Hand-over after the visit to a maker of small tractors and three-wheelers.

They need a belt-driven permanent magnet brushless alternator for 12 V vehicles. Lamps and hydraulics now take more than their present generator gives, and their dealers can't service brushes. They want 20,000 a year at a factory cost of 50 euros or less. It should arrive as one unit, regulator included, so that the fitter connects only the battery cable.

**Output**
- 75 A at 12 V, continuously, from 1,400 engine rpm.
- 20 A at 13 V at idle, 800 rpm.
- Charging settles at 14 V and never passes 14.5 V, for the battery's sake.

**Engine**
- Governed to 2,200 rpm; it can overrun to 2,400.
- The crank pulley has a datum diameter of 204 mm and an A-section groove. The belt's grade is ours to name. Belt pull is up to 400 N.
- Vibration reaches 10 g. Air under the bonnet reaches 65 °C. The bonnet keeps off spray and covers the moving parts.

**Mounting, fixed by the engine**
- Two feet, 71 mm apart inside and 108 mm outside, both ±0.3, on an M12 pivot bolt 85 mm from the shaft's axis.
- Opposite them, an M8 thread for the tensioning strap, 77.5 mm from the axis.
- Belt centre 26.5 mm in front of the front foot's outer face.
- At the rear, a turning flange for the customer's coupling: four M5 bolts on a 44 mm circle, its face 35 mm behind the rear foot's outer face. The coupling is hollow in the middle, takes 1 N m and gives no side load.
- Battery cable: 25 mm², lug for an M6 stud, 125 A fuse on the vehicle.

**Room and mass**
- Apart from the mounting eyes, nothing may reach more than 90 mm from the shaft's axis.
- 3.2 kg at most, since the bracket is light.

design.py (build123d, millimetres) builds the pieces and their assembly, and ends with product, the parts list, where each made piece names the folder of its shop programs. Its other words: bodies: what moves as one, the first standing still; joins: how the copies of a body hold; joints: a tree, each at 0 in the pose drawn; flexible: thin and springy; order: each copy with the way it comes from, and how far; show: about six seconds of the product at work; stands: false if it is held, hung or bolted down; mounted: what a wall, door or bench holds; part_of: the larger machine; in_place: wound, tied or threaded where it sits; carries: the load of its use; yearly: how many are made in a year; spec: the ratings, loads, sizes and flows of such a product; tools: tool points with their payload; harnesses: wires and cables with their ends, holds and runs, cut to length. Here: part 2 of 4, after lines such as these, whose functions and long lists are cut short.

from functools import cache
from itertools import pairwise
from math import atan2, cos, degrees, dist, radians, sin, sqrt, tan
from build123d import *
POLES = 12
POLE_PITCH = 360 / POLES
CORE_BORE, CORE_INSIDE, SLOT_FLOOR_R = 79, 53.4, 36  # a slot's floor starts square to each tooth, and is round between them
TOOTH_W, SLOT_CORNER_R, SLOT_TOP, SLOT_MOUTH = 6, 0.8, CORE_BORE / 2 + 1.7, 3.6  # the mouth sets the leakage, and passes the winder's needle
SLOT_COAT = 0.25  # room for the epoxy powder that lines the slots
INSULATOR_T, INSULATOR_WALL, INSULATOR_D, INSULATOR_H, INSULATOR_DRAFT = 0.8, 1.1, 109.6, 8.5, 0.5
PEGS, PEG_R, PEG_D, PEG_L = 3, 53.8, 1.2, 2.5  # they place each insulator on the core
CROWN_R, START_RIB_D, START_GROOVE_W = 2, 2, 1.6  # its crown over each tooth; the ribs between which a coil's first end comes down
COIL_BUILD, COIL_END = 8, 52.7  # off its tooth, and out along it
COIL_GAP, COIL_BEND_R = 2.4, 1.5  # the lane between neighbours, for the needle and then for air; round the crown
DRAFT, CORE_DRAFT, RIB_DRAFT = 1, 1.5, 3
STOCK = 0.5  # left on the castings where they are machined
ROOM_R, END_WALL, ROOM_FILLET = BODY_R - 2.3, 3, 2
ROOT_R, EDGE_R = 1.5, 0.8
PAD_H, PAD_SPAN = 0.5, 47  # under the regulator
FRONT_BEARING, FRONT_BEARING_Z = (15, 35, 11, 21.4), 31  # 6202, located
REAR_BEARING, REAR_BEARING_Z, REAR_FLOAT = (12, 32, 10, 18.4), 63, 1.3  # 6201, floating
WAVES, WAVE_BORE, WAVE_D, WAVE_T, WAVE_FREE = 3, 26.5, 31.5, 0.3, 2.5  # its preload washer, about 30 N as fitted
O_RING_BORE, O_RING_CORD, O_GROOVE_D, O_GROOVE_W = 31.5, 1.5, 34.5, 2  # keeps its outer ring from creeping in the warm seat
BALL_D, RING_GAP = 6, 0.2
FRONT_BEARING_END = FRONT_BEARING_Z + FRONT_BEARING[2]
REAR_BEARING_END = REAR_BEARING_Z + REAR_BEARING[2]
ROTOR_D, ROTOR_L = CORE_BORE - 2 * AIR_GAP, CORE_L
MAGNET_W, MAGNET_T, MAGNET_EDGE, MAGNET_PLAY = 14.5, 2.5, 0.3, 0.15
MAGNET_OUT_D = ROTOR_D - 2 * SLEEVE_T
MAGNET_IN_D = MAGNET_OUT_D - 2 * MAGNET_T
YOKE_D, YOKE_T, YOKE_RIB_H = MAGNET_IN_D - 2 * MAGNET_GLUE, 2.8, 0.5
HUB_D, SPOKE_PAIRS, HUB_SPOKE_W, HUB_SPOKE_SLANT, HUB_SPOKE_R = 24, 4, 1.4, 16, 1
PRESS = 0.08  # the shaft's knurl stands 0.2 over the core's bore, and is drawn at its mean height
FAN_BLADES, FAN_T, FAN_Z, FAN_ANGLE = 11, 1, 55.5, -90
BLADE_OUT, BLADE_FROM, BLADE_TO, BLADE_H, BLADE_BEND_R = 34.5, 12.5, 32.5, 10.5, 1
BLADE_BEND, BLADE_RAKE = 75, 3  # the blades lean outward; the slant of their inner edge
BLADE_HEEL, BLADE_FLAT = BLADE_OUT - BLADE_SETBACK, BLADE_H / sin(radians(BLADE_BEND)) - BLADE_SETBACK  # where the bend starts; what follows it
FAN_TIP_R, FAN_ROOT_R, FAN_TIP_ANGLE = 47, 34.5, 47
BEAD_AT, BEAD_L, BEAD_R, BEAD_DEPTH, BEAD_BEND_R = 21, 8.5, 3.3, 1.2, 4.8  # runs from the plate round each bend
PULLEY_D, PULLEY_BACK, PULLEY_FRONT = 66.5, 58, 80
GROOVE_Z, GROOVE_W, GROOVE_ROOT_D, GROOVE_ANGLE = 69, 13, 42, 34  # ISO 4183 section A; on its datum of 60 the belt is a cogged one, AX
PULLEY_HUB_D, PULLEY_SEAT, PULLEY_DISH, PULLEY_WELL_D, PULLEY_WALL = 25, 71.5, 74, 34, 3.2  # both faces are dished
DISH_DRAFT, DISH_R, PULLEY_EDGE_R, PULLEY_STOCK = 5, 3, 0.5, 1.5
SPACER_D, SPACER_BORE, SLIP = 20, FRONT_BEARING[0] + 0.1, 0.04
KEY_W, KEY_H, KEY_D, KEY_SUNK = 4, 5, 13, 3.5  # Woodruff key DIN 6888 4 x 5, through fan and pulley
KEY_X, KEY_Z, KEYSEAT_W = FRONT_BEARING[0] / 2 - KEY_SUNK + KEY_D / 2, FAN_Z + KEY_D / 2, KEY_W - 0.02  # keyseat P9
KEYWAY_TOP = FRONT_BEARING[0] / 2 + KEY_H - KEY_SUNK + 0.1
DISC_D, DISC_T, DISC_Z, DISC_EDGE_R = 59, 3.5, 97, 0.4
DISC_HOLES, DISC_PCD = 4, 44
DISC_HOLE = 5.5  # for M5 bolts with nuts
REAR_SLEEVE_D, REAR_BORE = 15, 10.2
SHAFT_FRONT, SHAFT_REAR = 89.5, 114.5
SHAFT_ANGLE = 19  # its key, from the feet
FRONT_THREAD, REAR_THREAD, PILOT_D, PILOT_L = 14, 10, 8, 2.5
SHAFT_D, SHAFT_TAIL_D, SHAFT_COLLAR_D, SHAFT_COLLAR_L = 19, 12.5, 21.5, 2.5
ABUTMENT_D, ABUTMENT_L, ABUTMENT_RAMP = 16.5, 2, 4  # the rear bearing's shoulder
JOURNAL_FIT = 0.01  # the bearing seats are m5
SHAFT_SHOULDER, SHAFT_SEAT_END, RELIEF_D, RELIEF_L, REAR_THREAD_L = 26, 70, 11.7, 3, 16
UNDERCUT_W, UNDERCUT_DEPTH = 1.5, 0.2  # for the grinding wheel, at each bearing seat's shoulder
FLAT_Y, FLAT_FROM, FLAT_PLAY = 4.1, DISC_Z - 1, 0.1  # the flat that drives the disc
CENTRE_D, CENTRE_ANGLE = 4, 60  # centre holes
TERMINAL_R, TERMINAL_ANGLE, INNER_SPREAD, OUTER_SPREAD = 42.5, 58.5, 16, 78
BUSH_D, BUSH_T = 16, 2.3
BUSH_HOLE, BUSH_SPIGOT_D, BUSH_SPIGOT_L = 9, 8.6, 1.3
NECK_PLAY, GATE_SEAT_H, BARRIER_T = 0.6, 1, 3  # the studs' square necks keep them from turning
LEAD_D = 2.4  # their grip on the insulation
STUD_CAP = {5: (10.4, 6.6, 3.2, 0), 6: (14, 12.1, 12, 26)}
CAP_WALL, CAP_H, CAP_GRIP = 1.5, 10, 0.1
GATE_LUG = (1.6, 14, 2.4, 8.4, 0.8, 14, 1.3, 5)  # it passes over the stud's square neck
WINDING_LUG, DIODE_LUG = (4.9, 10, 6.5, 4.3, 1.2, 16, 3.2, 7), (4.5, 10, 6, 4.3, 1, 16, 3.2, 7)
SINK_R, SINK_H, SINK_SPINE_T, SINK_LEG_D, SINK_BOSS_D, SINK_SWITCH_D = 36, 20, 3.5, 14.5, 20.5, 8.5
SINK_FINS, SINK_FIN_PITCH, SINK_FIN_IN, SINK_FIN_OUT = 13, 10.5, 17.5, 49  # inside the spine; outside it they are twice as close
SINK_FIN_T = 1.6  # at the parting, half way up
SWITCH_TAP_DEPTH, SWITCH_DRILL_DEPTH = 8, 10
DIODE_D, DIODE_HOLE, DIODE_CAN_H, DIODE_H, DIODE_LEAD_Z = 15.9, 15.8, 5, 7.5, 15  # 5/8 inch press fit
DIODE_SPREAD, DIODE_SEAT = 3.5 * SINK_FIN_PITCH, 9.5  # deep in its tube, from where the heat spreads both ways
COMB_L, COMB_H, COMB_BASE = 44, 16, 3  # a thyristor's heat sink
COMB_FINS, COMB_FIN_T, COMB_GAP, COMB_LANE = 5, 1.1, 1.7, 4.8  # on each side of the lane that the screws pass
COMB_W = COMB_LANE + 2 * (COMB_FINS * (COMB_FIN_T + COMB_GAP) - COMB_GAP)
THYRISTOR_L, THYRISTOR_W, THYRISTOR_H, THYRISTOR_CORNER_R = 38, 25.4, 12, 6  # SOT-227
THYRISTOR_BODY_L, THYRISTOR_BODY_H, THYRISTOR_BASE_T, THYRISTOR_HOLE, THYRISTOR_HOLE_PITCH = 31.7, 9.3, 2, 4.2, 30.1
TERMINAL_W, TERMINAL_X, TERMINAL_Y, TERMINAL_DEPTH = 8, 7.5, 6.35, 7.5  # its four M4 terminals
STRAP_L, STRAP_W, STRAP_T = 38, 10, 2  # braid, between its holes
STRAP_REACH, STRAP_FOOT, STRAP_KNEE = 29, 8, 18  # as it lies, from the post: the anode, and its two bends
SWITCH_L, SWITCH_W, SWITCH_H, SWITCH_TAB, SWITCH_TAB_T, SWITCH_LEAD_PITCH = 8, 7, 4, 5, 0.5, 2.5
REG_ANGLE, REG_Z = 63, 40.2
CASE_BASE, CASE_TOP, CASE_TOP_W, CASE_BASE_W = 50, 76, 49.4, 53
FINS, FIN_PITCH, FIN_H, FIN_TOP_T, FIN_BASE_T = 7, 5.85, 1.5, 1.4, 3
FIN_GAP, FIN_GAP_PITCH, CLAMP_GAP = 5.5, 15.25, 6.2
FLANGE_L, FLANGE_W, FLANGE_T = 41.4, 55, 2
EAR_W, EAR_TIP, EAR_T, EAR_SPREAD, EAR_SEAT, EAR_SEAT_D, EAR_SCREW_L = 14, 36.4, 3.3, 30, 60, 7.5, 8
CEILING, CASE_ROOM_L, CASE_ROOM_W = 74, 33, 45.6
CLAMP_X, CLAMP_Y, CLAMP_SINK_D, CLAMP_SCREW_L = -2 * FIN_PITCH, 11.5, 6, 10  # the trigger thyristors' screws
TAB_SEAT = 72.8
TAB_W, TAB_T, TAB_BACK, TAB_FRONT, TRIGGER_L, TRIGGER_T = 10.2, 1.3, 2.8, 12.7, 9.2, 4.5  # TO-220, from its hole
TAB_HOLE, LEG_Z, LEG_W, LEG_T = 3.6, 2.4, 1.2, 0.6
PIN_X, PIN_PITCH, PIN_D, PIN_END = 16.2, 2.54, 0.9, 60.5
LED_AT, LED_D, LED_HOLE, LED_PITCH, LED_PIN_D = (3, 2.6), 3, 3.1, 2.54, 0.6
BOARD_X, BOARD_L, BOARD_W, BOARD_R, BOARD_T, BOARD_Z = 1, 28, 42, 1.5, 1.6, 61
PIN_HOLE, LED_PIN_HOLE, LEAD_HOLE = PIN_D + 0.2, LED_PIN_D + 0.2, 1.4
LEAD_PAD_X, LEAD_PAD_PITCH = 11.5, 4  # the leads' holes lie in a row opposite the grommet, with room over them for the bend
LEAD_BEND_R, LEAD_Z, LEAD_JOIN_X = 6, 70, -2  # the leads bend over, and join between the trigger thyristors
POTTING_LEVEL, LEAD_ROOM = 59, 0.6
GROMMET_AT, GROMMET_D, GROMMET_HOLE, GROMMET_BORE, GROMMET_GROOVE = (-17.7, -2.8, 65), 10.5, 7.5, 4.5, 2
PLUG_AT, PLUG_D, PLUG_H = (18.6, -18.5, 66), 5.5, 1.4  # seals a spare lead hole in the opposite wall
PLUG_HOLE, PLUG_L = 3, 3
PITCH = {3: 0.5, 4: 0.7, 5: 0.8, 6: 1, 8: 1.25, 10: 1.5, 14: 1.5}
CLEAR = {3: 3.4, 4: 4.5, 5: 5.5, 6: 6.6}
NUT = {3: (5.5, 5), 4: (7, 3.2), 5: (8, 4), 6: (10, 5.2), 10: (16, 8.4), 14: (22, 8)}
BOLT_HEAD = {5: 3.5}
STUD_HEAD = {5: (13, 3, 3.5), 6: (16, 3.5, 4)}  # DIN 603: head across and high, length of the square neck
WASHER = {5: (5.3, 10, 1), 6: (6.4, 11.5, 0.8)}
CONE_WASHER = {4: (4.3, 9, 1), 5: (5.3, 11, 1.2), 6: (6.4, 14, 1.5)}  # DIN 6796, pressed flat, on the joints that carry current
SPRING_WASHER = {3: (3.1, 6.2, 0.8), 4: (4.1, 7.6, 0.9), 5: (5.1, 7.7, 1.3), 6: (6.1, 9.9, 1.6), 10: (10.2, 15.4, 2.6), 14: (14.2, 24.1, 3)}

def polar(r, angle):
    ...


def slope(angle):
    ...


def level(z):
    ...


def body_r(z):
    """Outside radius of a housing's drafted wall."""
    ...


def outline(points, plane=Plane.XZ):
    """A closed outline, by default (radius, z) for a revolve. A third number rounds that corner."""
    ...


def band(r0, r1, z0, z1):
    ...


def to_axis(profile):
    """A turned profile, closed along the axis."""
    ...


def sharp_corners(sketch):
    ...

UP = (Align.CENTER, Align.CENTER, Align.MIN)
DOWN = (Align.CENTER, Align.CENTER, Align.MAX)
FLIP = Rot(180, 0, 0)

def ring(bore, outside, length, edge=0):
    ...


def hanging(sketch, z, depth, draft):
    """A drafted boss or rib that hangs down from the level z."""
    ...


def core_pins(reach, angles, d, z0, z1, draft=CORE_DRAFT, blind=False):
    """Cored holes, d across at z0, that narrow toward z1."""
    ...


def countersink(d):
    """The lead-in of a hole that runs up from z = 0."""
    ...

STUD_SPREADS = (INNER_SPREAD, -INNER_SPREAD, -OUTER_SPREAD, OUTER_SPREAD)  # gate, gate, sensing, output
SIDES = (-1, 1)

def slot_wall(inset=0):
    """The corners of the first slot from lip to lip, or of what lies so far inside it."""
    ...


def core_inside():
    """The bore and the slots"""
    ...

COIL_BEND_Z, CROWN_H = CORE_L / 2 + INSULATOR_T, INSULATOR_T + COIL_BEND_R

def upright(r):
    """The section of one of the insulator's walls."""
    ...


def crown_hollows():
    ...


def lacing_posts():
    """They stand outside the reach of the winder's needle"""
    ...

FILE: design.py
def make_stator_insulator():  # one lies on each end of the core: the wire bends over its crowns, between its walls
    bore, outer = CORE_BORE / 2, INSULATOR_D / 2 - INSULATOR_WALL
    crown = outline([(-TOOTH_W / 2, 0), (TOOTH_W / 2, 0), (TOOTH_W / 2, CROWN_H, CROWN_R), (-TOOTH_W / 2, CROWN_H, CROWN_R)],
                    Plane.YZ.offset(bore + INSULATOR_WALL / 2))
    rib = core_pins(COIL_END + START_RIB_D / 2, [0], START_RIB_D, INSULATOR_T, INSULATOR_H, INSULATOR_DRAFT)
    with BuildPart() as part:
        revolve(band(bore + INSULATOR_WALL / 2, outer + INSULATOR_WALL / 2, 0, INSULATOR_T), Axis.Z)
        for r in (bore, outer):
            revolve(upright(r), Axis.Z)
        extrude(core_inside(), INSULATOR_H, mode=Mode.SUBTRACT)
        with PolarLocations(0, POLES):
            add(extrude(crown, outer - bore, dir=(1, 0, 0), mode=Mode.PRIVATE))
            with GridLocations(0, START_RIB_D + START_GROOVE_W, 1, 2):
                add(rib)
        add(lacing_posts())
        add(crown_hollows(), mode=Mode.SUBTRACT)
        add(core_pins(PEG_R, [k * 360 / PEGS for k in range(PEGS)], PEG_D, 0, -PEG_L, RIB_DRAFT))
    return part.part


def make_stator_winding():  # the room that one coil fills
    side = TOOTH_W / 2 + SLOT_COAT
    top, bend = side + COIL_BUILD, Axis((0, side - COIL_BEND_R, COIL_BEND_Z), (1, 0, 0))
    shoulder = (top + COIL_GAP / 2 / cos(radians(POLE_PITCH / 2))) / slope(POLE_PITCH / 2)
    wall = CORE_BORE / 2 + INSULATOR_WALL
    with BuildSketch(level(COIL_BEND_Z)) as section:
        add(outline(slot_wall(SLOT_COAT), Plane.XY))
        add(outline([(wall, 0), (COIL_END, 0), (COIL_END, top), (shoulder, top), (wall, top - (shoulder - wall) * slope(POLE_PITCH / 2))], Plane.XY),
            mode=Mode.INTERSECT)
    with BuildPart() as part:
        extrude(section.sketch, COIL_BEND_Z, dir=(0, 0, -1))
        revolve(section.sketch, bend, 90)
        extrude(section.sketch.rotate(bend, 90), side - COIL_BEND_R, dir=(0, -1, 0))
        mirror(about=Plane.XZ)
        mirror(about=Plane.XY)
    return part.part


# ---------------------------------------------------------------- rotor

SHAFT_COLLAR_Z, ABUTMENT_END, SHAFT_REAR_STEP = -ROTOR_L / 2 - SHAFT_COLLAR_L, ABUTMENT_L - REAR_BEARING_Z, 0.5 - REAR_BEARING_END
FRONT_JOURNAL = (FRONT_BEARING[0] + JOURNAL_FIT, SHAFT_SHOULDER, FRONT_BEARING_END - 0.5)  # ground: diameter, shoulder, end
REAR_JOURNAL = (REAR_BEARING[0] + JOURNAL_FIT, -REAR_BEARING_Z, SHAFT_REAR_STEP + 0.7)
THREAD_RELIEF = (RELIEF_D / 2, SHAFT_SEAT_END, SHAFT_SEAT_END + RELIEF_L)  # grooves: radius, shoulder, other side
FRONT_UNDERCUT = (FRONT_BEARING[0] / 2 - UNDERCUT_DEPTH, SHAFT_SHOULDER, SHAFT_SHOULDER + UNDERCUT_W)
REAR_UNDERCUT = (REAR_BEARING[0] / 2 - UNDERCUT_DEPTH, -REAR_BEARING_Z, -REAR_BEARING_Z - UNDERCUT_W)


def shaft_front(grinding_stock=0):
    """From the pulley's end to the collar."""
    crest, seat, slip = FRONT_THREAD / 2, FRONT_JOURNAL[0] / 2 + grinding_stock, (FRONT_BEARING[0] - SLIP) / 2
    knurl, plain = (SHAFT_D + PRESS) / 2, SHAFT_D / 2 - 0.05
    return [(crest - 1, SHAFT_FRONT), (crest, SHAFT_FRONT - 1), (crest, SHAFT_SEAT_END),  # M14 x 1.5
            (slip, SHAFT_SEAT_END - 0.8), (slip, FRONT_BEARING_END),  # pulley, fan and spacer slide on
            (seat, FRONT_JOURNAL[2]), (seat, SHAFT_SHOULDER), (plain - 0.1, SHAFT_SHOULDER), (plain, SHAFT_SHOULDER - 0.2),  # 6202
            (plain, ROTOR_L / 2 + 1), (knurl, ROTOR_L / 2), (knurl, -ROTOR_L / 2, 0.5),  # straight knurl
            (SHAFT_COLLAR_D / 2, -ROTOR_L / 2, 0.3)]  # the core stops here


def shaft_rear(grinding_stock=0):
    """From the disc's end to the collar."""
    pilot, crest, seat, tail = PILOT_D / 2, REAR_THREAD / 2, REAR_JOURNAL[0] / 2, SHAFT_TAIL_D / 2
    return [(pilot, -SHAFT_REAR, 0.6), (pilot, PILOT_L - SHAFT_REAR), (crest, PILOT_L + 0.6 - SHAFT_REAR),  # M10
            (crest, SHAFT_REAR_STEP, 0.5), (seat - 0.3, SHAFT_REAR_STEP),
            (seat + grinding_stock, REAR_JOURNAL[2] + 2 * grinding_stock), (seat + grinding_stock, -REAR_BEARING_Z),  # 6201
            (ABUTMENT_D / 2, -REAR_BEARING_Z, 0.3), (ABUTMENT_D / 2, ABUTMENT_END),
            (tail, ABUTMENT_END + ABUTMENT_RAMP, 1), (tail, SHAFT_COLLAR_Z, 1), (SHAFT_COLLAR_D / 2, SHAFT_COLLAR_Z, 0.3)]


def make_shaft():
    with BuildPart() as part:
        revolve(to_axis([*shaft_front(), *reversed(shaft_rear())]), Axis.Z)
        for r, shoulder, other in (THREAD_RELIEF, FRONT_UNDERCUT, REAR_UNDERCUT):
            revolve(band(r, SHAFT_COLLAR_D / 2, shoulder, other), Axis.Z, mode=Mode.SUBTRACT)
        with Locations(Pos(0, 0, -SHAFT_REAR), Pos(0, 0, SHAFT_FRONT) * FLIP):
            Cone(CENTRE_D / 2, 0, CENTRE_D / 2 / slope(CENTRE_ANGLE / 2), align=UP, mode=Mode.SUBTRACT)
        with Locations((KEY_X, 0, KEY_Z)):
            Cylinder(KEY_D / 2, KEYSEAT_W, rotation=(90, 0, 0), mode=Mode.SUBTRACT)
        with Locations((0, FLAT_Y, -FLAT_FROM)):
            Box(REAR_THREAD, REAR_THREAD, SHAFT_REAR - FLAT_FROM, align=(Align.CENTER, Align.MIN, Align.MAX), mode=Mode.SUBTRACT)
    return part.part


def rotor_windows():
    with BuildSketch() as sketch:
        Circle(YOKE_D / 2 - YOKE_T)
        Circle(HUB_D / 2, mode=Mode.SUBTRACT)
        with PolarLocations((YOKE_D - YOKE_T) / 2, SPOKE_PAIRS):
            for s in SIDES:
                Rectangle(YOKE_D / 2 - YOKE_T, HUB_SPOKE_W, s * HUB_SPOKE_SLANT, align=(Align.MAX, Align.CENTER), mode=Mode.SUBTRACT)
        fillet(sketch.edges().filter_by(GeomType.LINE).vertices(), HUB_SPOKE_R)
    return sketch.sketch


def make_rotor_core():  # its rim carries the flux from magnet to magnet, and a rib between each two places them
    with BuildPart() as part:
        with BuildSketch():
            Circle(YOKE_D / 2 + YOKE_RIB_H)
            with PolarLocations(YOKE_D / 2, POLES):
                Rectangle(2 * MAGNET_T, MAGNET_W + MAGNET_PLAY, mode=Mode.SUBTRACT)
            Circle(YOKE_D / 2)
            add(rotor_windows(), mode=Mode.SUBTRACT)
            Circle(SHAFT_D / 2, mode=Mode.SUBTRACT)
        extrude(amount=ROTOR_L)
    return part.part


def magnet_tile(grinding_stock=0):
    with BuildPart() as part:
        with BuildSketch():
            Circle(MAGNET_OUT_D / 2 + grinding_stock)
            Circle(MAGNET_IN_D / 2 - grinding_stock, mode=Mode.SUBTRACT)
            Rectangle(MAGNET_W + 2 * grinding_stock, ROTOR_D, align=(Align.CENTER, Align.MIN), mode=Mode.INTERSECT)
        extrude(amount=ROTOR_L)
        chamfer(part.edges().filter_by(Axis.Z), MAGNET_EDGE + grinding_stock)
    return part.part


def make_magnet():  # north and south outward in turn
    return magnet_tile()


def make_magnet_sleeve():  # resin-glass tape, in which no eddy currents flow; it holds the magnets at 9,000 rpm with 45 MPa
    return ring(MAGNET_OUT_D, ROTOR_D, ROTOR_L)


# Turned rings: bore, outside, length, chamfer
LOCATING_RING = (SPACER_BORE, SPACER_D, FRONT_BEARING_Z - SHAFT_SHOULDER, 0.2)
FAN_SPACER = (SPACER_BORE, SPACER_D, FAN_Z - FRONT_BEARING_END, 0.2)
REAR_SLEEVE = (REAR_BORE, REAR_SLEEVE_D, DISC_Z - REAR_BEARING_END, 0.2)


def make_locating_ring():
    return ring(*LOCATING_RING)


def make_fan_spacer():
    return ring(*FAN_SPACER)


def bend_outline():
    """What lies inside the middle of the sheet at a blade's bend, seen along the bend."""
    r = BLADE_BEND_R + FAN_T / 2
    corner = BLADE_HEEL + r * slope(BLADE_BEND / 2)
    out, down = polar(BLADE_FLAT, -BLADE_BEND)
    return outline([(0, down), (corner + out, FAN_T / 2 + down), (corner, FAN_T / 2, r), (0, FAN_T / 2)], Plane.XZ.offset(-BLADE_FROM))


def fan_plan(blade):
    """The corners of the fan's plate, given those at its first blade."""
    tooth = [*blade, (*polar(FAN_TIP_R, FAN_TIP_ANGLE), 0.5), (*polar(FAN_ROOT_R, FAN_TIP_ANGLE), 1.5)]
    return [(*tuple(Vector(p[:2]).rotate(Axis.Z, k * 360 / FAN_BLADES))[:2], *p[2:]) for k in range(FAN_BLADES) for p in tooth]


def fan_bore():  # notched for the key
    with BuildSketch() as sketch:
        Circle(SPACER_BORE / 2)
        RectangleRounded(KEYWAY_TOP + FAN_T / 2, KEY_W + 0.1, FAN_T / 2, SHAFT_ANGLE - FAN_ANGLE, align=(Align.MIN, Align.CENTER))
    return sketch.sketch


def bead(r=BEAD_R):
    """A rod with ball ends that lies in the first blade's bead."""
    lift, half_turn = BEAD_R - BEAD_DEPTH, slope(BLADE_BEND / 2)
    start, knee = (Vector(x, BEAD_AT, FAN_T + lift) for x in (BLADE_OUT - BEAD_L, BLADE_OUT - (BEAD_BEND_R - lift) * half_turn))
    bend = Axis(knee - (0, 0, BEAD_BEND_R), (0, 1, 0))
    with BuildPart() as cap:
        Sphere(r, 0, 90)
    with BuildPart() as part:
        with BuildSketch(Plane(knee, (0, 0, 1), (1, 0, 0))) as section:
            Circle(r)
        extrude(section.sketch, start.X - knee.X)
        revolve(section.sketch, bend, BLADE_BEND)
        add(Plane(start, (0, 0, 1), (-1, 0, 0)) * cap.part)
        add((section.workplanes[0] * cap.part).rotate(bend, BLADE_BEND))
    return part.part


def fan_beads():
    groove = bead()
    with BuildPart() as part:
        with PolarLocations(0, FAN_BLADES):
            add(groove)
    return part.part


def make_fan():
    length = BLADE_TO - BLADE_FROM
    bend = Axis((BLADE_HEEL, 0, -BLADE_BEND_R), (0, 1, 0))
    end = BLADE_HEEL + BLADE_FLAT
    flat = outline([(BLADE_HEEL, BLADE_FROM), (end, BLADE_FROM + BLADE_RAKE), (end, BLADE_TO), (BLADE_HEEL, BLADE_TO)], Plane.XY)
    with BuildPart() as blade:
        with BuildSketch(Plane.YZ.offset(BLADE_HEEL)):
            with Locations((BLADE_FROM, 0)):
                Rectangle(length, FAN_T, align=Align.MIN)
        revolve(axis=bend, revolution_arc=BLADE_BEND)
        extrude(flat.rotate(bend, BLADE_BEND), FAN_T)
    with BuildPart() as bulge:  # the back of the bead
        add(bead(BEAD_R + FAN_T))
        extrude(bend_outline(), length, dir=(0, 1, 0), mode=Mode.INTERSECT)
    with BuildPart() as part:
        with BuildSketch():
            add(outline(fan_plan([(BLADE_HEEL, BLADE_FROM), (BLADE_HEEL, BLADE_TO)]), Plane.XY))
            add(fan_bore(), mode=Mode.SUBTRACT)
        extrude(amount=FAN_T)
        with PolarLocations(0, FAN_BLADES):
            add(blade.part)
            add(bulge.part)
        add(fan_beads(), mode=Mode.SUBTRACT)
    return part.part


def flank(r):
    """Half the width of the belt's groove."""
    return GROOVE_W / 2 - (PULLEY_D / 2 - r) * slope(GROOVE_ANGLE / 2)


PULLEY_HUB_END, PULLEY_LIP = FAN_Z + FAN_T, PULLEY_D / 2 - PULLEY_WALL

PULLEY_BORE = [(FRONT_BEARING[0] / 2 + 0.4, PULLEY_HUB_END), (FRONT_BEARING[0] / 2, PULLEY_HUB_END + 0.4), (FRONT_BEARING[0] / 2, PULLEY_SEAT)]


def pulley_dishes(stock=0):
    """The two faces that stay as cast, from the hub outward; their drafted walls run on through the stock."""
    well, hub, lean = PULLEY_WELL_D / 2, PULLEY_HUB_D / 2, slope(DISH_DRAFT)
    floor, edge = (flank(r) + PULLEY_WALL for r in (well, PULLEY_LIP))
    back = [(hub - stock * lean, PULLEY_HUB_END - stock), (hub + (GROOVE_Z - floor - PULLEY_HUB_END) * lean, GROOVE_Z - floor, DISH_R),
            (well, GROOVE_Z - floor), (PULLEY_LIP - (GROOVE_Z - edge - PULLEY_BACK) * lean, GROOVE_Z - edge, DISH_R),
            (PULLEY_LIP + stock * lean, PULLEY_BACK - stock)]
    front = [(well, PULLEY_DISH), (well + PULLEY_STOCK / slope(GROOVE_ANGLE / 2), PULLEY_DISH),
             (PULLEY_LIP - (PULLEY_FRONT - GROOVE_Z - edge) * lean, GROOVE_Z + edge, DISH_R), (PULLEY_LIP + stock * lean, PULLEY_FRONT + stock)]
    return back, front


def make_pulley():
    rim, root = PULLEY_D / 2, GROOVE_ROOT_D / 2
    back, front = pulley_dishes()
    with BuildPart() as part:
        revolve(outline([
            *back, (rim, PULLEY_BACK, PULLEY_EDGE_R), (rim, GROOVE_Z - flank(rim), PULLEY_EDGE_R), (root, GROOVE_Z - flank(root), PULLEY_EDGE_R),
            (root, GROOVE_Z + flank(root), PULLEY_EDGE_R), (rim, GROOVE_Z + flank(rim), PULLEY_EDGE_R), (rim, PULLEY_FRONT, PULLEY_EDGE_R),
            *reversed(front), (PULLEY_WELL_D / 2, PULLEY_SEAT, PULLEY_EDGE_R), *reversed(PULLEY_BORE)]), Axis.Z)
        with BuildSketch():  # keyway
            Rectangle(KEYWAY_TOP, KEY_W, align=(Align.MIN, Align.CENTER))
        extrude(amount=PULLEY_FRONT, mode=Mode.SUBTRACT)
    return part.part


def make_rear_sleeve():
    return ring(*REAR_SLEEVE)


def disc_outline():
    with BuildSketch() as bore:  # D-shaped, for the shaft's flat
        Circle(REAR_BORE / 2)
        split(bisect_by=Plane.XZ.offset(-FLAT_Y - FLAT_PLAY))
    with BuildSketch() as sketch:
        Circle(DISC_D / 2)
        add(bore.sketch, mode=Mode.SUBTRACT)
        with PolarLocations(DISC_PCD / 2, DISC_HOLES):
            Circle(DISC_HOLE / 2, mode=Mode.SUBTRACT)
    return sketch.sketch


def make_rear_disc():
    with BuildPart() as part:
        extrude(disc_outline(), DISC_T)
        fillet(part.edges().filter_by(GeomType.CIRCLE).group_by(SortBy.RADIUS)[-1], DISC_EDGE_R)
    return part.part


# ---------------------------------------------------------------- rectifier and terminals

def terminal_bush(thread):
    """Two of these meet in each hole of the rear wall."""
    bore, spigot, rim = thread / 2 + 0.1, BUSH_SPIGOT_D / 2, BUSH_D / 2
    with BuildPart() as part:
        revolve(outline([(bore, -BUSH_SPIGOT_L), (spigot - BUSH_SPIGOT_L * slope(DRAFT), -BUSH_SPIGOT_L), (spigot, 0), (rim, 0),
                         (rim - BUSH_T * slope(DRAFT), BUSH_T, 0.4), (bore + (BUSH_T + BUSH_SPIGOT_L) * slope(DRAFT), BUSH_T)]), Axis.Z)
    return part.part


def make_terminal_bush():
    return terminal_bush(5)


def make_output_bush():
    return terminal_bush(6)


GATE_STUDS = [Location(polar(TERMINAL_R, s * INNER_SPREAD), s * (INNER_SPREAD + 90)) for s in SIDES]
# The heat sink has z = 0 on its back, which faces the stator; its fins point inward and outward from the spine, and its front faces the rear wall
SINK_STUDS = {thread: Location(polar(TERMINAL_R, a), a) for thread, a in zip((5, 6), STUD_SPREADS[2:])}
DIODE_PLACES = [polar(SINK_R, -s * DIODE_SPREAD) for s in SIDES]
SINK_FOOT = BUSH_T + WASHER[6][2] + NUT[6][1] + CONE_WASHER[6][2]  # its legs stand so far off the wall


def neck_hole(thread):
    """For the square neck of a bolt to DIN 603."""
    with BuildSketch() as sketch:
        RectangleRounded(thread + NECK_PLAY, thread + NECK_PLAY, EDGE_R)
    return sketch.sketch


def make_terminal_block():  # carries the gate studs, so that neither can turn, and the middle of the heat sink
    bush, seat = terminal_bush(5), BUSH_T + GATE_SEAT_H
    pocket = hanging(neck_hole(5), seat, seat, DRAFT / 2)
    stud = polar(TERMINAL_R, INNER_SPREAD)
    with BuildPart() as part:
        with BuildSketch():
            SlotCenterPoint((stud[0], 0), stud, BUSH_D + 0.5)
        extrude(amount=BUSH_T, taper=DRAFT)
        with BuildSketch(level(BUSH_T)):  # barrier between the lugs, on which the heat sink rests
            with Locations((stud[0], 0)):
                SlotOverall(GATE_LUG[1], BARRIER_T)
        extrude(amount=SINK_FOOT - BUSH_T, taper=DRAFT)
        with BuildSketch(level(BUSH_T)):
            with Locations(GATE_STUDS):
                Circle(GATE_LUG[1] / 2)
        extrude(amount=GATE_SEAT_H, taper=DRAFT)
        fillet(part.edges().filter_by_position(Axis.Z, BUSH_T - 0.01, BUSH_T + 0.01), 0.4)
        with Locations(GATE_STUDS):
            add(bush)
            add(pocket, mode=Mode.SUBTRACT)
    return part.part


def sink_profile():
    """At the parting: a finned spine that joins a tube for each diode, a leg for each stud and a boss for the thermal switch."""
    span = (SINK_FINS - 1) * SINK_FIN_PITCH
    with BuildSketch(level(SINK_H / 2)) as sketch:
        SlotArc(Edge.make_circle(SINK_R, start_angle=-OUTER_SPREAD, end_angle=OUTER_SPREAD), SINK_SPINE_T)
        for places, d in ((DIODE_PLACES, SINK_BOSS_D), (SINK_STUDS.values(), SINK_LEG_D), ([(SINK_R, 0)], SINK_SWITCH_D)):
            with Locations(*places):
                Circle(d / 2)
        for tip, count in ((SINK_FIN_IN, SINK_FINS), (SINK_FIN_OUT, 2 * SINK_FINS - 1)):
            with PolarLocations((SINK_R + tip) / 2, count, -span / 2, span, endpoint=True):
                SlotOverall(abs(tip - SINK_R), SINK_FIN_T)
        fillet(sharp_corners(sketch), EDGE_R)
    return sketch.sketch


@cache
def sink_casting():
    half = SINK_H / 2 + STOCK
    with BuildPart() as part:
        extrude(sink_profile(), half)
        draft(part.faces().filter_by(Plane.XY, reverse=True), level(SINK_H / 2), CORE_DRAFT)
        add(core_pins(SINK_R, [s * DIODE_SPREAD for s in SIDES], DIODE_HOLE - 2 * STOCK, SINK_H + STOCK, SINK_H / 2), mode=Mode.SUBTRACT)
        add([hanging(place * neck_hole(thread), SINK_H + STOCK, half, DRAFT) for thread, place in SINK_STUDS.items()], mode=Mode.SUBTRACT)
        add(core_pins(SINK_R, [0], 4 - PITCH[4] - 0.3, SINK_H + STOCK, SINK_H / 2, DRAFT), mode=Mode.SUBTRACT)
        mirror(about=level(SINK_H / 2))
    return part.part


def make_rectifier_heat_sink():  # the positive pole, faced at both ends, bored for the diodes and tapped for their thermal switch
    with BuildPart() as part:
        add(sink_casting())
        Cylinder(ROOM_R, SINK_H, align=UP, mode=Mode.INTERSECT)
        with Locations(DIODE_PLACES):
            Cylinder(DIODE_HOLE / 2, DIODE_SEAT, align=UP, mode=Mode.SUBTRACT)
            add(countersink(DIODE_HOLE), mode=Mode.SUBTRACT)
        with Locations((SINK_R, 0)):
            Cylinder(4 / 2, SWITCH_TAP_DEPTH, align=UP, mode=Mode.SUBTRACT)
            Cylinder((4 - PITCH[4]) / 2, SWITCH_DRILL_DEPTH, align=UP, mode=Mode.SUBTRACT)
    return part.part


def comb_profile(stock=0):
    """The extrusion, standing on its fins."""
    pitch, depth = COMB_FIN_T + COMB_GAP, COMB_H - COMB_BASE
    with BuildSketch() as sketch:
        Rectangle(COMB_W, COMB_H + stock, align=(Align.CENTER, Align.MIN))
        RectangleRounded(COMB_LANE, 2 * depth, ROOT_R, mode=Mode.SUBTRACT)
        with GridLocations((COMB_W + COMB_LANE) / 2, 0, 2, 1):
            with GridLocations(pitch, 0, COMB_FINS - 1, 1):
                SlotOverall(2 * depth, COMB_GAP, 90, mode=Mode.SUBTRACT)
    return sketch.sketch


def make_thyristor_heat_sink():  # air enters between its fins from the land's window and leaves by both ends; faced for SOT-227
    with BuildPart() as part:
        extrude(Plane.YZ * comb_profile(), COMB_L / 2, both=True)
        with GridLocations(THYRISTOR_HOLE_PITCH, 0, 2, 1):
            Hole(CLEAR[4] / 2)
    return part.part


# ---------------------------------------------------------------- regulator

def saddle_outline(over, x=FLANGE_L / 2 + 1):
    """The rear housing's wall and so much over it, to be revolved about the regulator's x axis."""
    return outline([(-x, 0), (x, 0), (x, body_r(REG_Z - x) + over), (-x, body_r(REG_Z + x) + over)], Plane.XY)


def pad_relief(x=FLANGE_L / 2 + 1):
    """Where the case's underside sits on the housing's pad, as far as x both ways."""
    half = CASE_BASE_W / 2 - 0.5
    with BuildPart() as part:
        revolve(saddle_outline(PAD_H, x), Axis.X)
        extrude(outline([(-half, CASE_BASE), (half, CASE_BASE), (0, CASE_BASE + 2 * half)], Plane.YZ), 2 * x, both=True, mode=Mode.INTERSECT)
    return part.part


def frustum(base, top, z1):
    """A block that narrows from the case's base up to z1."""
    with BuildPart() as part:
        for plane, k, mode in ((Plane.XZ, 0, Mode.ADD), (Plane.YZ, 1, Mode.INTERSECT)):
            side = outline([(-base[k] / 2, CASE_BASE), (base[k] / 2, CASE_BASE), (top[k] / 2, z1), (-top[k] / 2, z1)], plane)
            extrude(side, CASE_BASE_W, both=True, mode=mode)
        fillet([e for e in part.edges() if e.center().Z > CASE_BASE + 1], 0.5)
    return part.part


def curved_plate(quarter, thickness):
    """A plate that lies on the rear housing; quarter: the corners of one quadrant of its plan."""
    half = [*quarter, *[(-p[0], *p[1:]) for p in reversed(quarter)]]
    low = sqrt(ROOM_R ** 2 - EAR_TIP ** 2)
    with BuildPart() as part:
        extrude(outline([*half, *[(-p[0], -p[1], *p[2:]) for p in half]], level(low)), EAR_SEAT + 2 - low, taper=DRAFT)
        revolve(saddle_outline(thickness), Axis.X, mode=Mode.INTERSECT)
    return part.part


@cache
def case_room():
    """The hollow of the regulator's case, with a seat for each trigger thyristor"""
    depth = CEILING - CASE_BASE
    grow = 2 * depth * slope(CORE_DRAFT)
    with BuildSketch() as seats:
        with Locations([(CLAMP_X + TAB_FRONT, y) for y in (CLAMP_Y, -CLAMP_Y)]):
            Rectangle(CASE_ROOM_L, TAB_W + 1, align=(Align.MAX, Align.CENTER))
    with BuildPart() as part:
        with BuildSketch(level(CASE_BASE)):
            RectangleRounded(CASE_ROOM_L + grow, CASE_ROOM_W + grow, 2)
        extrude(amount=depth, taper=CORE_DRAFT)
        fillet(part.edges().group_by(Axis.Z)[-1], EDGE_R)
        add(hanging(seats.sketch, CEILING + 1, CEILING + 1 - TAB_SEAT, RIB_DRAFT), mode=Mode.SUBTRACT)
    return part.part


EAR_PLACES = [Rot(a, 0, 0) * Pos(0, 0, EAR_SEAT) for a in (EAR_SPREAD, -EAR_SPREAD)]
CLAMP_PLACES = [Pos(CLAMP_X, y, 0) for y in (CLAMP_Y, -CLAMP_Y)]
GROMMET_PLACE = Pos(GROMMET_AT) * Rot(0, -90, 0)
PLUG_PLACE = Pos(PLUG_AT) * Rot(0, 90 - degrees(atan2((FIN_BASE_T - FIN_TOP_T) / 2, CASE_TOP + FIN_H - CASE_BASE)), 0)
CLAMP_SINK_H = (CLAMP_SINK_D - CLEAR[3]) / 2


def case_pins():
    """The cored holes for the trigger thyristors' screws and the LED."""
    sink = CASE_TOP - CLAMP_SINK_H
    with BuildPart() as part:
        for places, d, z0, z1 in ((CLAMP_PLACES, CLEAR[3], TAB_SEAT, sink), ([Pos(*LED_AT)], LED_HOLE, CEILING, CASE_TOP)):
            with Locations([p * Pos(0, 0, z0) for p in places]):
                Cone(d / 2 + (z1 - z0) * slope(RIB_DRAFT), d / 2, z1 - z0, align=UP)
    return part.part


@cache
def case_casting():
    length = (FINS - 1) * FIN_PITCH
    fin = frustum((FIN_BASE_T, CASE_BASE_W + 2 * FIN_H), (FIN_TOP_T, CASE_TOP_W + 2 * FIN_H), CASE_TOP + FIN_H)
    with BuildPart() as part:
        add(frustum((length, CASE_BASE_W), (length, CASE_TOP_W), CASE_TOP))
        # the fins run down both sides, but for the middle one, which leaves room for the screws
        with Locations([(k * FIN_PITCH - length / 2, 0) for k in range(FINS) if k != FINS // 2]):
            add(fin)
        add(frustum((FIN_BASE_T, CASE_TOP_W), (FIN_TOP_T, CASE_TOP_W - 1.5), CASE_TOP + FIN_H))
        # breaks in two fins, for the screws of two thyristors or of three
        with Locations([(-CLAMP_X, k * FIN_GAP_PITCH, CASE_TOP) for k in (-1, 0, 1)]):
            Cone(FIN_GAP / 2, FIN_GAP / 2 + 0.2, FIN_H + 1, align=UP, mode=Mode.SUBTRACT)
        with Locations([p * Pos(0, 0, CASE_TOP) for p in CLAMP_PLACES]):
            Cone(CLAMP_GAP / 2, CLAMP_GAP / 2 + 0.2, FIN_H + 1, align=UP, mode=Mode.SUBTRACT)
        # flange and ears
        add(curved_plate([(FLANGE_L / 2, FLANGE_W / 2, 3), (EAR_W / 2, EAR_TIP, 3)], FLANGE_T))
        add(curved_plate([(EAR_W / 2, EAR_TIP - 0.3, 1.5)], EAR_T))
        revolve(saddle_outline(0), Axis.X, mode=Mode.SUBTRACT)
        add(pad_relief(), mode=Mode.SUBTRACT)
        add([case_room(), case_pins()], mode=Mode.SUBTRACT)
        # seats for the heads of the screws
        with Locations(EAR_PLACES):
            Cone(EAR_SEAT_D / 2, EAR_SEAT_D / 2 + 0.8, 0.8, align=UP, mode=Mode.SUBTRACT)
        with Locations([p * Pos(0, 0, CASE_TOP) for p in CLAMP_PLACES]):  # for ISO 7046 M3
            Cone(CLEAR[3] / 2, CLAMP_SINK_D / 2, CLAMP_SINK_H, align=DOWN, mode=Mode.SUBTRACT)
    return part.part


def make_regulator_case():
    with BuildPart() as part:
        add(case_casting())
        with Locations(EAR_PLACES):
            Cylinder(CLEAR[4] / 2, 2 * EAR_T + 1, mode=Mode.SUBTRACT)
        with Locations(GROMMET_PLACE):
            Cylinder(GROMMET_HOLE / 2, 2 * GROMMET_GROOVE, mode=Mode.SUBTRACT)
        with Locations(PLUG_PLACE):
            Cylinder(PLUG_HOLE / 2, PLUG_L, align=DOWN, mode=Mode.SUBTRACT)
    return part.part


TRIGGER_PINS = [(CLAMP_X + PIN_X, y + k * PIN_PITCH) for y in (CLAMP_Y, -CLAMP_Y) for k in (1, 0, -1)]  # cathode, anode, gate
LED_PINS = [(LED_AT[0] + k * LED_PITCH / 2, LED_AT[1]) for k in (-1, 1)]
LEAD_PADS = [(LEAD_PAD_X, GROMMET_AT[1] - s * LEAD_PAD_PITCH) for s in SIDES]  # the green leads
SENSE_PAD, TEST_PAD = (LEAD_PAD_X, GROMMET_AT[1]), (-4.6, 18.8)  # plus, and minus for setting the voltage
# Parts on the board: the room that each package takes; each part's package, place and angle
PACKAGES = {"0805": (3, 1.6, 1.2), "1206": (4.2, 1.9, 1), "2512": (7.3, 3.5, 1.3), "SOD-123": (4.3, 1.9, 2.5), "SOT-23": (3.5, 3.1, 1.2)}
CONTROL_X, DIVIDER_X, FIRE_X, STEERING_X, STEERING_Y, FUSE_X, BLEED_X = -8.5, -4.6, -1.5, 3.2, 5.5, 7.2, 8.5
GATE_Y = [y - STEERING_Y for y in (CLAMP_Y, -CLAMP_Y)]  # the small diodes beside those pins
BOARD_PARTS = {
    "Q3": ("SOT-23", CONTROL_X, -3, 0), "R10": ("1206", FIRE_X, -3, 0),
    "R4": ("0805", CONTROL_X, 0.4, 0), "R5": ("1206", FIRE_X, 0.4, 0),
    "Q4": ("SOT-23", CONTROL_X, 3.6, 0), "C3": ("0805", DIVIDER_X, 4.4, 0),
    "R3": ("0805", CONTROL_X, 7, 0), "R11": ("0805", DIVIDER_X, 7, 0),
    "R1": ("0805", CONTROL_X, 10.3, 0), "D1": ("SOD-123", DIVIDER_X + 0.7, 10.3, 180),
    "C1": ("0805", CONTROL_X, 13, 0), "R2": ("0805", DIVIDER_X, 13.9, 90),
    "C2": ("0805", CONTROL_X, 16.5, 0), "R13": ("1206", -1.8, 17.2, 90),
    "D7": ("SOD-123", -0.6, 13, 0), "D8": ("SOD-123", 0.9, 10.5, 0), "R12": ("0805", 0.6, 8.25, 0),
    "R6": ("2512", DIVIDER_X, GATE_Y[1] + 4.2, 0), "R7": ("2512", DIVIDER_X, GATE_Y[1], 0),
    **{f"D{k}": ("SOD-123", STEERING_X, y, 180) for k, y in enumerate((CLAMP_Y + STEERING_Y, -3, *GATE_Y), 2)},
    **{f"R{k}": ("0805", BLEED_X, y - 6.5, 90) for k, (_, y) in enumerate(TRIGGER_PINS[::3], 8)},
    "F1": ("1206", FUSE_X, -4.2, -90),
}


def make_regulator_board():
    with BuildPart() as part:
        with BuildSketch():
            with Locations((BOARD_X, 0)):
                RectangleRounded(BOARD_L, BOARD_W, BOARD_R)
            for holes, d in ((TRIGGER_PINS, PIN_HOLE), (LED_PINS, LED_PIN_HOLE), ([*LEAD_PADS, SENSE_PAD, TEST_PAD], LEAD_HOLE)):
                with Locations(holes):
                    Circle(d / 2, mode=Mode.SUBTRACT)
        extrude(amount=BOARD_T)
    return part.part


def lead_room():
    """What the three leads take up in the potting, from their holes to the grommet"""
    (x, y, z), top = GROMMET_AT, BOARD_Z + BOARD_T
    one, three = LEAD_D / 2 + LEAD_ROOM, GROMMET_BORE / 2 + LEAD_ROOM
    under, over = ([(LEAD_PAD_X + s * one, top), (LEAD_PAD_X + s * one, LEAD_Z + s * one, LEAD_BEND_R + s * one),
                    (LEAD_JOIN_X, LEAD_Z + s * three), (x, z + s * three)] for s in SIDES)
    right, left = ([(LEAD_PAD_X + LEAD_D, y + s * (LEAD_PAD_PITCH + three)), (LEAD_JOIN_X, y + s * three), (x, y + s * three)] for s in SIDES)
    with BuildPart() as part:
        extrude(outline([*under, *reversed(over)]), BOARD_W, both=True)
        extrude(outline([*right, *reversed(left)], Plane.XY), CEILING, dir=(0, 0, 1), mode=Mode.INTERSECT)
    return part.part


def make_potting():  # poured with the case on its back
    with BuildPart() as part:
        add(case_room())
        split(bisect_by=level(POTTING_LEVEL))
        for piece, places in ((make_trigger_thyristor(), [p * Pos(0, 0, TAB_SEAT) for p in CLAMP_PLACES]),
                              (make_regulator_board(), [(0, 0, BOARD_Z)]), (make_led(), [(*LED_AT, CEILING)]), (make_blanking_plug(), [PLUG_PLACE])):
            with Locations(places):
                add(piece, mode=Mode.SUBTRACT)
        # round the board's parts, the nuts, the solder joints, the grommet and the leads
        for package, x, y, angle in BOARD_PARTS.values():
            with Locations((x, y, BOARD_Z + BOARD_T)):
                Box(*PACKAGES[package], rotation=(0, 0, angle), align=UP, mode=Mode.SUBTRACT)
        with Locations([p * Pos(0, 0, CASE_TOP) for p in CLAMP_PLACES]):
            Cylinder(3.8, CLAMP_SCREW_L + 0.6, align=DOWN, mode=Mode.SUBTRACT)
        with Locations([(*p, BOARD_Z) for p in (*TRIGGER_PINS, *LED_PINS, *LEAD_PADS, SENSE_PAD)]):
            Cylinder(1.2, BOARD_T, align=UP, mode=Mode.SUBTRACT)
        with Locations(GROMMET_PLACE):
            Cylinder(GROMMET_D / 2, GROMMET_GROOVE + 4, mode=Mode.SUBTRACT)
        add(lead_room(), mode=Mode.SUBTRACT)
    return part.part


# ---------------------------------------------------------------- bought parts

def hexagon(flats, height):
    corner = flats / sqrt(3)
    drop = (corner + 0.1 - flats / 2) * slope(30)
    with BuildPart() as part:
        with BuildSketch():
            RegularPolygon(corner, 6)
        extrude(amount=height)
        revolve(outline([(0, 0), (flats / 2 - 0.1, 0), (corner + 0.1, drop), (corner + 0.1, height - drop),
                         (flats / 2 - 0.1, height), (0, height)]), Axis.Z, mode=Mode.INTERSECT)
    return part.part


def shank_outline(thread, length):
    r, lead = thread / 2, 0.1 * thread
    return outline([(0, -length), (r - lead, -length), (r, lead - length), (r, 0), (0, 0)])


def cross_recess(span, top):
    with BuildPart() as part:
        for plane in (Plane.XZ, Plane.YZ):
            extrude(outline([(-span / 6, top - span / 2), (span / 6, top - span / 2), (span / 2, top), (-span / 2, top)], plane), span / 8, both=True)
    return part.part


def make_nut(thread):
    with BuildPart() as part:
        add(hexagon(*NUT[thread]))
        Cylinder(thread / 2, NUT[thread][1], align=UP, mode=Mode.SUBTRACT)
    return part.part


def make_hex_bolt(thread, length):
    with BuildPart() as part:
        add(hexagon(NUT[thread][0], BOLT_HEAD[thread]))
        revolve(shank_outline(thread, length), Axis.Z)
    return part.part


def make_stud(thread, length):  # cup head bolt with a square neck, DIN 603
    head_d, head_h, neck = STUD_HEAD[thread]
    with BuildPart() as part:
        with BuildSketch(Plane.XZ):
            with BuildLine():
                Polyline((0, head_h), (0, 0), (head_d / 2, 0), (head_d / 2, 0.5))
                TangentArc((0, head_h), (head_d / 2, 0.5), tangent=(1, 0))
            make_face()
        revolve(axis=Axis.Z)
        with BuildSketch():
            RectangleRounded(thread, thread, 0.5)
        extrude(amount=-neck)
        revolve(shank_outline(thread, length), Axis.Z)
    return part.part


def make_pan_screw(thread, length, head_d, head_h):
    with BuildPart() as part:
        revolve(outline([(0, 0), (head_d / 2, 0), (head_d / 2, head_h, 0.6 * head_h), (0, head_h)]), Axis.Z)
        revolve(shank_outline(thread, length), Axis.Z)
        add(cross_recess(1.1 * thread, head_h), mode=Mode.SUBTRACT)
    return part.part


def make_trigger_screw():  # ISO 7046 M3
    with BuildPart() as part:
        revolve(outline([(0, -1.5), (1.5, -1.5), (2.75, -0.25), (2.75, 0), (0, 0)]), Axis.Z)
        revolve(shank_outline(3, CLAMP_SCREW_L), Axis.Z)
        add(cross_recess(3.4, 0), mode=Mode.SUBTRACT)
    return part.part


def make_spring_washer(thread):  # pressed flat
    bore, outside, t = SPRING_WASHER[thread]
    with BuildPart() as part:
        add(ring(bore, outside, t))
        Box(outside, t / 3, t, align=(Align.MIN, Align.CENTER, Align.MIN), mode=Mode.SUBTRACT)
    return part.part


def make_open_spring_washer():  # still sprung, until the battery's lug goes under it
    bore, outside, t = SPRING_WASHER[6]
    with BuildPart() as part:
        with BuildLine() as turn:
            Helix(t / 0.97, t, (bore + outside) / 4, center=(0, 0, t / 2))
        sweep(band(bore / 2, outside / 2, 0, t), turn.line, is_frenet=True)
    return part.part


def ball_track(bearing, play=0):
    bore, outside, width, _ = bearing
    with BuildSketch(Plane.XZ) as sketch:
        with Locations(((bore + outside) / 4, width / 2)):
            Circle(BALL_D / 2 + play)
    return sketch.sketch


def make_inner_ring(bearing):
    with BuildPart() as part:
        add(ring(bearing[0], bearing[3], bearing[2]))
        revolve(ball_track(bearing, RING_GAP), Axis.Z, mode=Mode.SUBTRACT)
    return part.part


def make_outer_ring(bearing):  # one solid with its balls, cage and seals
    with BuildPart() as part:
        add(ring(bearing[3] + 2 * RING_GAP, bearing[1], bearing[2], 0.3))
        revolve(ball_track(bearing), Axis.Z)
    return part.part


def make_wave_washer():  # drawn 0.2 higher than it sits
    swing = (REAR_FLOAT + 0.2 - WAVE_T) / 2
    with BuildPart() as part:
        with BuildLine() as rims:
            for d in (WAVE_BORE, WAVE_D):
                Spline([(*polar(d / 2, a), swing * (1 - cos(radians(WAVES * a)))) for a in range(0, 360, 15)], periodic=True)
        add(Solid.extrude(Face.make_surface_from_curves(*rims.edges()), (0, 0, WAVE_T)))
    return part.part


def make_o_ring():  # drawn free; the bearing squeezes it by a sixth
    with BuildPart() as part:
        Torus((O_RING_BORE + O_RING_CORD) / 2, O_RING_CORD / 2)
    return part.part


def make_key():
    with BuildPart() as part:
        Cylinder(KEY_D / 2, KEY_W, rotation=(90, 0, 0))
        split(bisect_by=Plane.YZ.offset(KEY_H - KEY_D / 2), keep=Keep.BOTTOM)
    return part.part


def make_diode():  # the knurled can is the cathode; the anode's flexible lead leaves its ferrule along x
    stem = DIODE_LUG[0] / 2
    with BuildPart() as part:
        revolve(to_axis([(DIODE_D / 2, 0, 0.3), (DIODE_D / 2, DIODE_CAN_H), (DIODE_D / 2 - 1, DIODE_CAN_H), (DIODE_D / 2 - 1, DIODE_H, 1.5),
                         (stem, DIODE_H), (stem, DIODE_LEAD_Z - 1)]), Axis.Z)
        with Locations(Location((0, 0, DIODE_LEAD_Z), (0, 90, 0))):
            Cylinder(stem + 0.7, DIODE_LUG[-1])
            Cylinder(stem + 0.05, DIODE_LUG[-1], mode=Mode.SUBTRACT)
    return part.part


def make_thyristor():  # SOT-227 on an insulated base; anode and gate lie toward +x, two cathode terminals toward -x
    with BuildPart() as part:
        with BuildSketch():
            RectangleRounded(THYRISTOR_L, THYRISTOR_W, THYRISTOR_CORNER_R)
        extrude(amount=THYRISTOR_BASE_T)
        with BuildSketch():
            RectangleRounded(THYRISTOR_BODY_L, THYRISTOR_W, THYRISTOR_CORNER_R / 2)
        extrude(amount=THYRISTOR_BODY_H)
        with GridLocations(2 * TERMINAL_X, 2 * TERMINAL_Y, 2, 2):
            Box(TERMINAL_W, TERMINAL_W, THYRISTOR_H, align=UP)
            with Locations((0, 0, THYRISTOR_H)):
                Hole(4 / 2, TERMINAL_DEPTH)
        with GridLocations(THYRISTOR_HOLE_PITCH, 0, 2, 1):
            with Locations((0, 0, THYRISTOR_H)):
                CounterBoreHole(THYRISTOR_HOLE / 2, CONE_WASHER[4][1] / 2 + 0.2, THYRISTOR_H - THYRISTOR_BASE_T)
    return part.part


def make_earth_strap(rise):  # the braid climbs between its pressed ends, from the post to an anode
    end, shift = STRAP_W / 2, STRAP_T * tan(atan2(rise, STRAP_KNEE - STRAP_FOOT) / 2)
    side = [(-end, 0), (STRAP_FOOT, 0, 2 * STRAP_T), (STRAP_KNEE, rise, STRAP_T), (STRAP_REACH + end, rise), (STRAP_REACH + end, rise + STRAP_T),
            (STRAP_KNEE - shift, rise + STRAP_T, 2 * STRAP_T), (STRAP_FOOT - shift, STRAP_T, STRAP_T), (-end, STRAP_T)]
    with BuildPart() as part:
        with BuildSketch():
            with Locations((STRAP_REACH / 2, 0)):
                SlotCenterToCenter(STRAP_REACH, STRAP_W)
                with GridLocations(STRAP_REACH, 0, 2, 1):
                    Circle(WASHER[5][0] / 2, mode=Mode.SUBTRACT)
        extrude(amount=rise + STRAP_T)
        extrude(outline(side), STRAP_W, both=True, mode=Mode.INTERSECT)
    return part.part


def make_thermal_switch():  # both wires leave its end
    with BuildPart() as part:
        with BuildSketch():
            Circle(CONE_WASHER[4][1] / 2)
            Rectangle(SWITCH_TAB, SWITCH_W, align=(Align.MIN, Align.CENTER))
            Circle(CONE_WASHER[4][0] / 2, mode=Mode.SUBTRACT)
        extrude(amount=SWITCH_TAB_T)
        with Locations((SWITCH_TAB, 0)):
            Box(SWITCH_L, SWITCH_W, SWITCH_H, align=(Align.MIN, Align.CENTER, Align.MIN))
    return part.part


def make_trigger_thyristor():  # TO-220, the tab is the anode; pins bent down to the board
    hang = (Align.MAX, Align.CENTER, Align.MAX)
    with BuildPart() as part:
        with Locations((TAB_FRONT, 0)):
            Box(TAB_FRONT + TAB_BACK, TAB_W, TAB_T, align=hang)
            Box(TRIGGER_L, TAB_W, TRIGGER_T, align=hang)
        Cylinder(TAB_HOLE / 2, TAB_T, align=DOWN, mode=Mode.SUBTRACT)
        with Locations([(PIN_X + PIN_D / 2 + 0.1, k * PIN_PITCH, -LEG_Z) for k in (-1, 0, 1)]):
            Box(PIN_X - TAB_FRONT + 1, LEG_W, LEG_T, align=hang)
        with Locations([(PIN_X, k * PIN_PITCH, -LEG_Z) for k in (-1, 0, 1)]):
            Cylinder(PIN_D / 2, TAB_SEAT - LEG_Z - PIN_END, align=DOWN)
    return part.part

def make_led():
    with BuildPart() as part:
        revolve(outline([(0, -1), (1.9, -1), (1.9, 0), (LED_D / 2, 0), (LED_D / 2, 4.2, 1.4), (0, 4.2)]), Axis.Z)
        with Locations([(k * LED_PITCH / 2, 0) for k in (-1, 1)]):
            Cylinder(LED_PIN_D / 2, CEILING - PIN_END, align=DOWN)
    return part.part


def make_grommet():
    bore, neck, rim, z = GROMMET_BORE / 2, GROMMET_HOLE / 2, GROMMET_D / 2, GROMMET_GROOVE / 2
    with BuildPart() as part:
        revolve(outline([(bore, -z - 2), (rim, -z - 2, 1.8), (rim, -z), (neck, -z), (neck, z), (rim, z), (rim, z + 2, 1.8), (bore, z + 2)]), Axis.Z)
    return part.part


def make_blanking_plug():
    stem = PLUG_HOLE / 2 + 0.1
    with BuildPart() as part:
        revolve(to_axis([(stem, -PLUG_L), (stem, 0), (PLUG_D / 2, 0), (PLUG_D / 2 - PLUG_H / 2, PLUG_H, PLUG_H)]), Axis.Z)
    return part.part


def make_stud_cap(thread):  # z = 0 under the outer nut, whose corners it grips; x toward the lug's barrel
    bore, skirt, lug_w, hood = STUD_CAP[thread]
    outside, hollow, ahead = bore / 2 + CAP_WALL, CAP_H - CAP_WALL, (Align.MIN, Align.CENTER, Align.MIN)
    with BuildPart() as part:
        with Locations((0, 0, -skirt)):
            Cylinder(outside, skirt + CAP_H, align=UP)
            if hood:
                Box(hood, lug_w + 2 * CAP_WALL, skirt + CAP_H, align=ahead)
            Cylinder(bore / 2, skirt, align=UP, mode=Mode.SUBTRACT)
            Box(hood + outside + 1, lug_w, skirt, align=ahead, mode=Mode.SUBTRACT)
        Cylinder(NUT[thread][0] / sqrt(3) - CAP_GRIP, hollow, align=UP, mode=Mode.SUBTRACT)
        if hood:
            with Locations((bore / 2, 0, 0)):
                Box(hood, lug_w, hollow, align=ahead, mode=Mode.SUBTRACT)
    return part.part
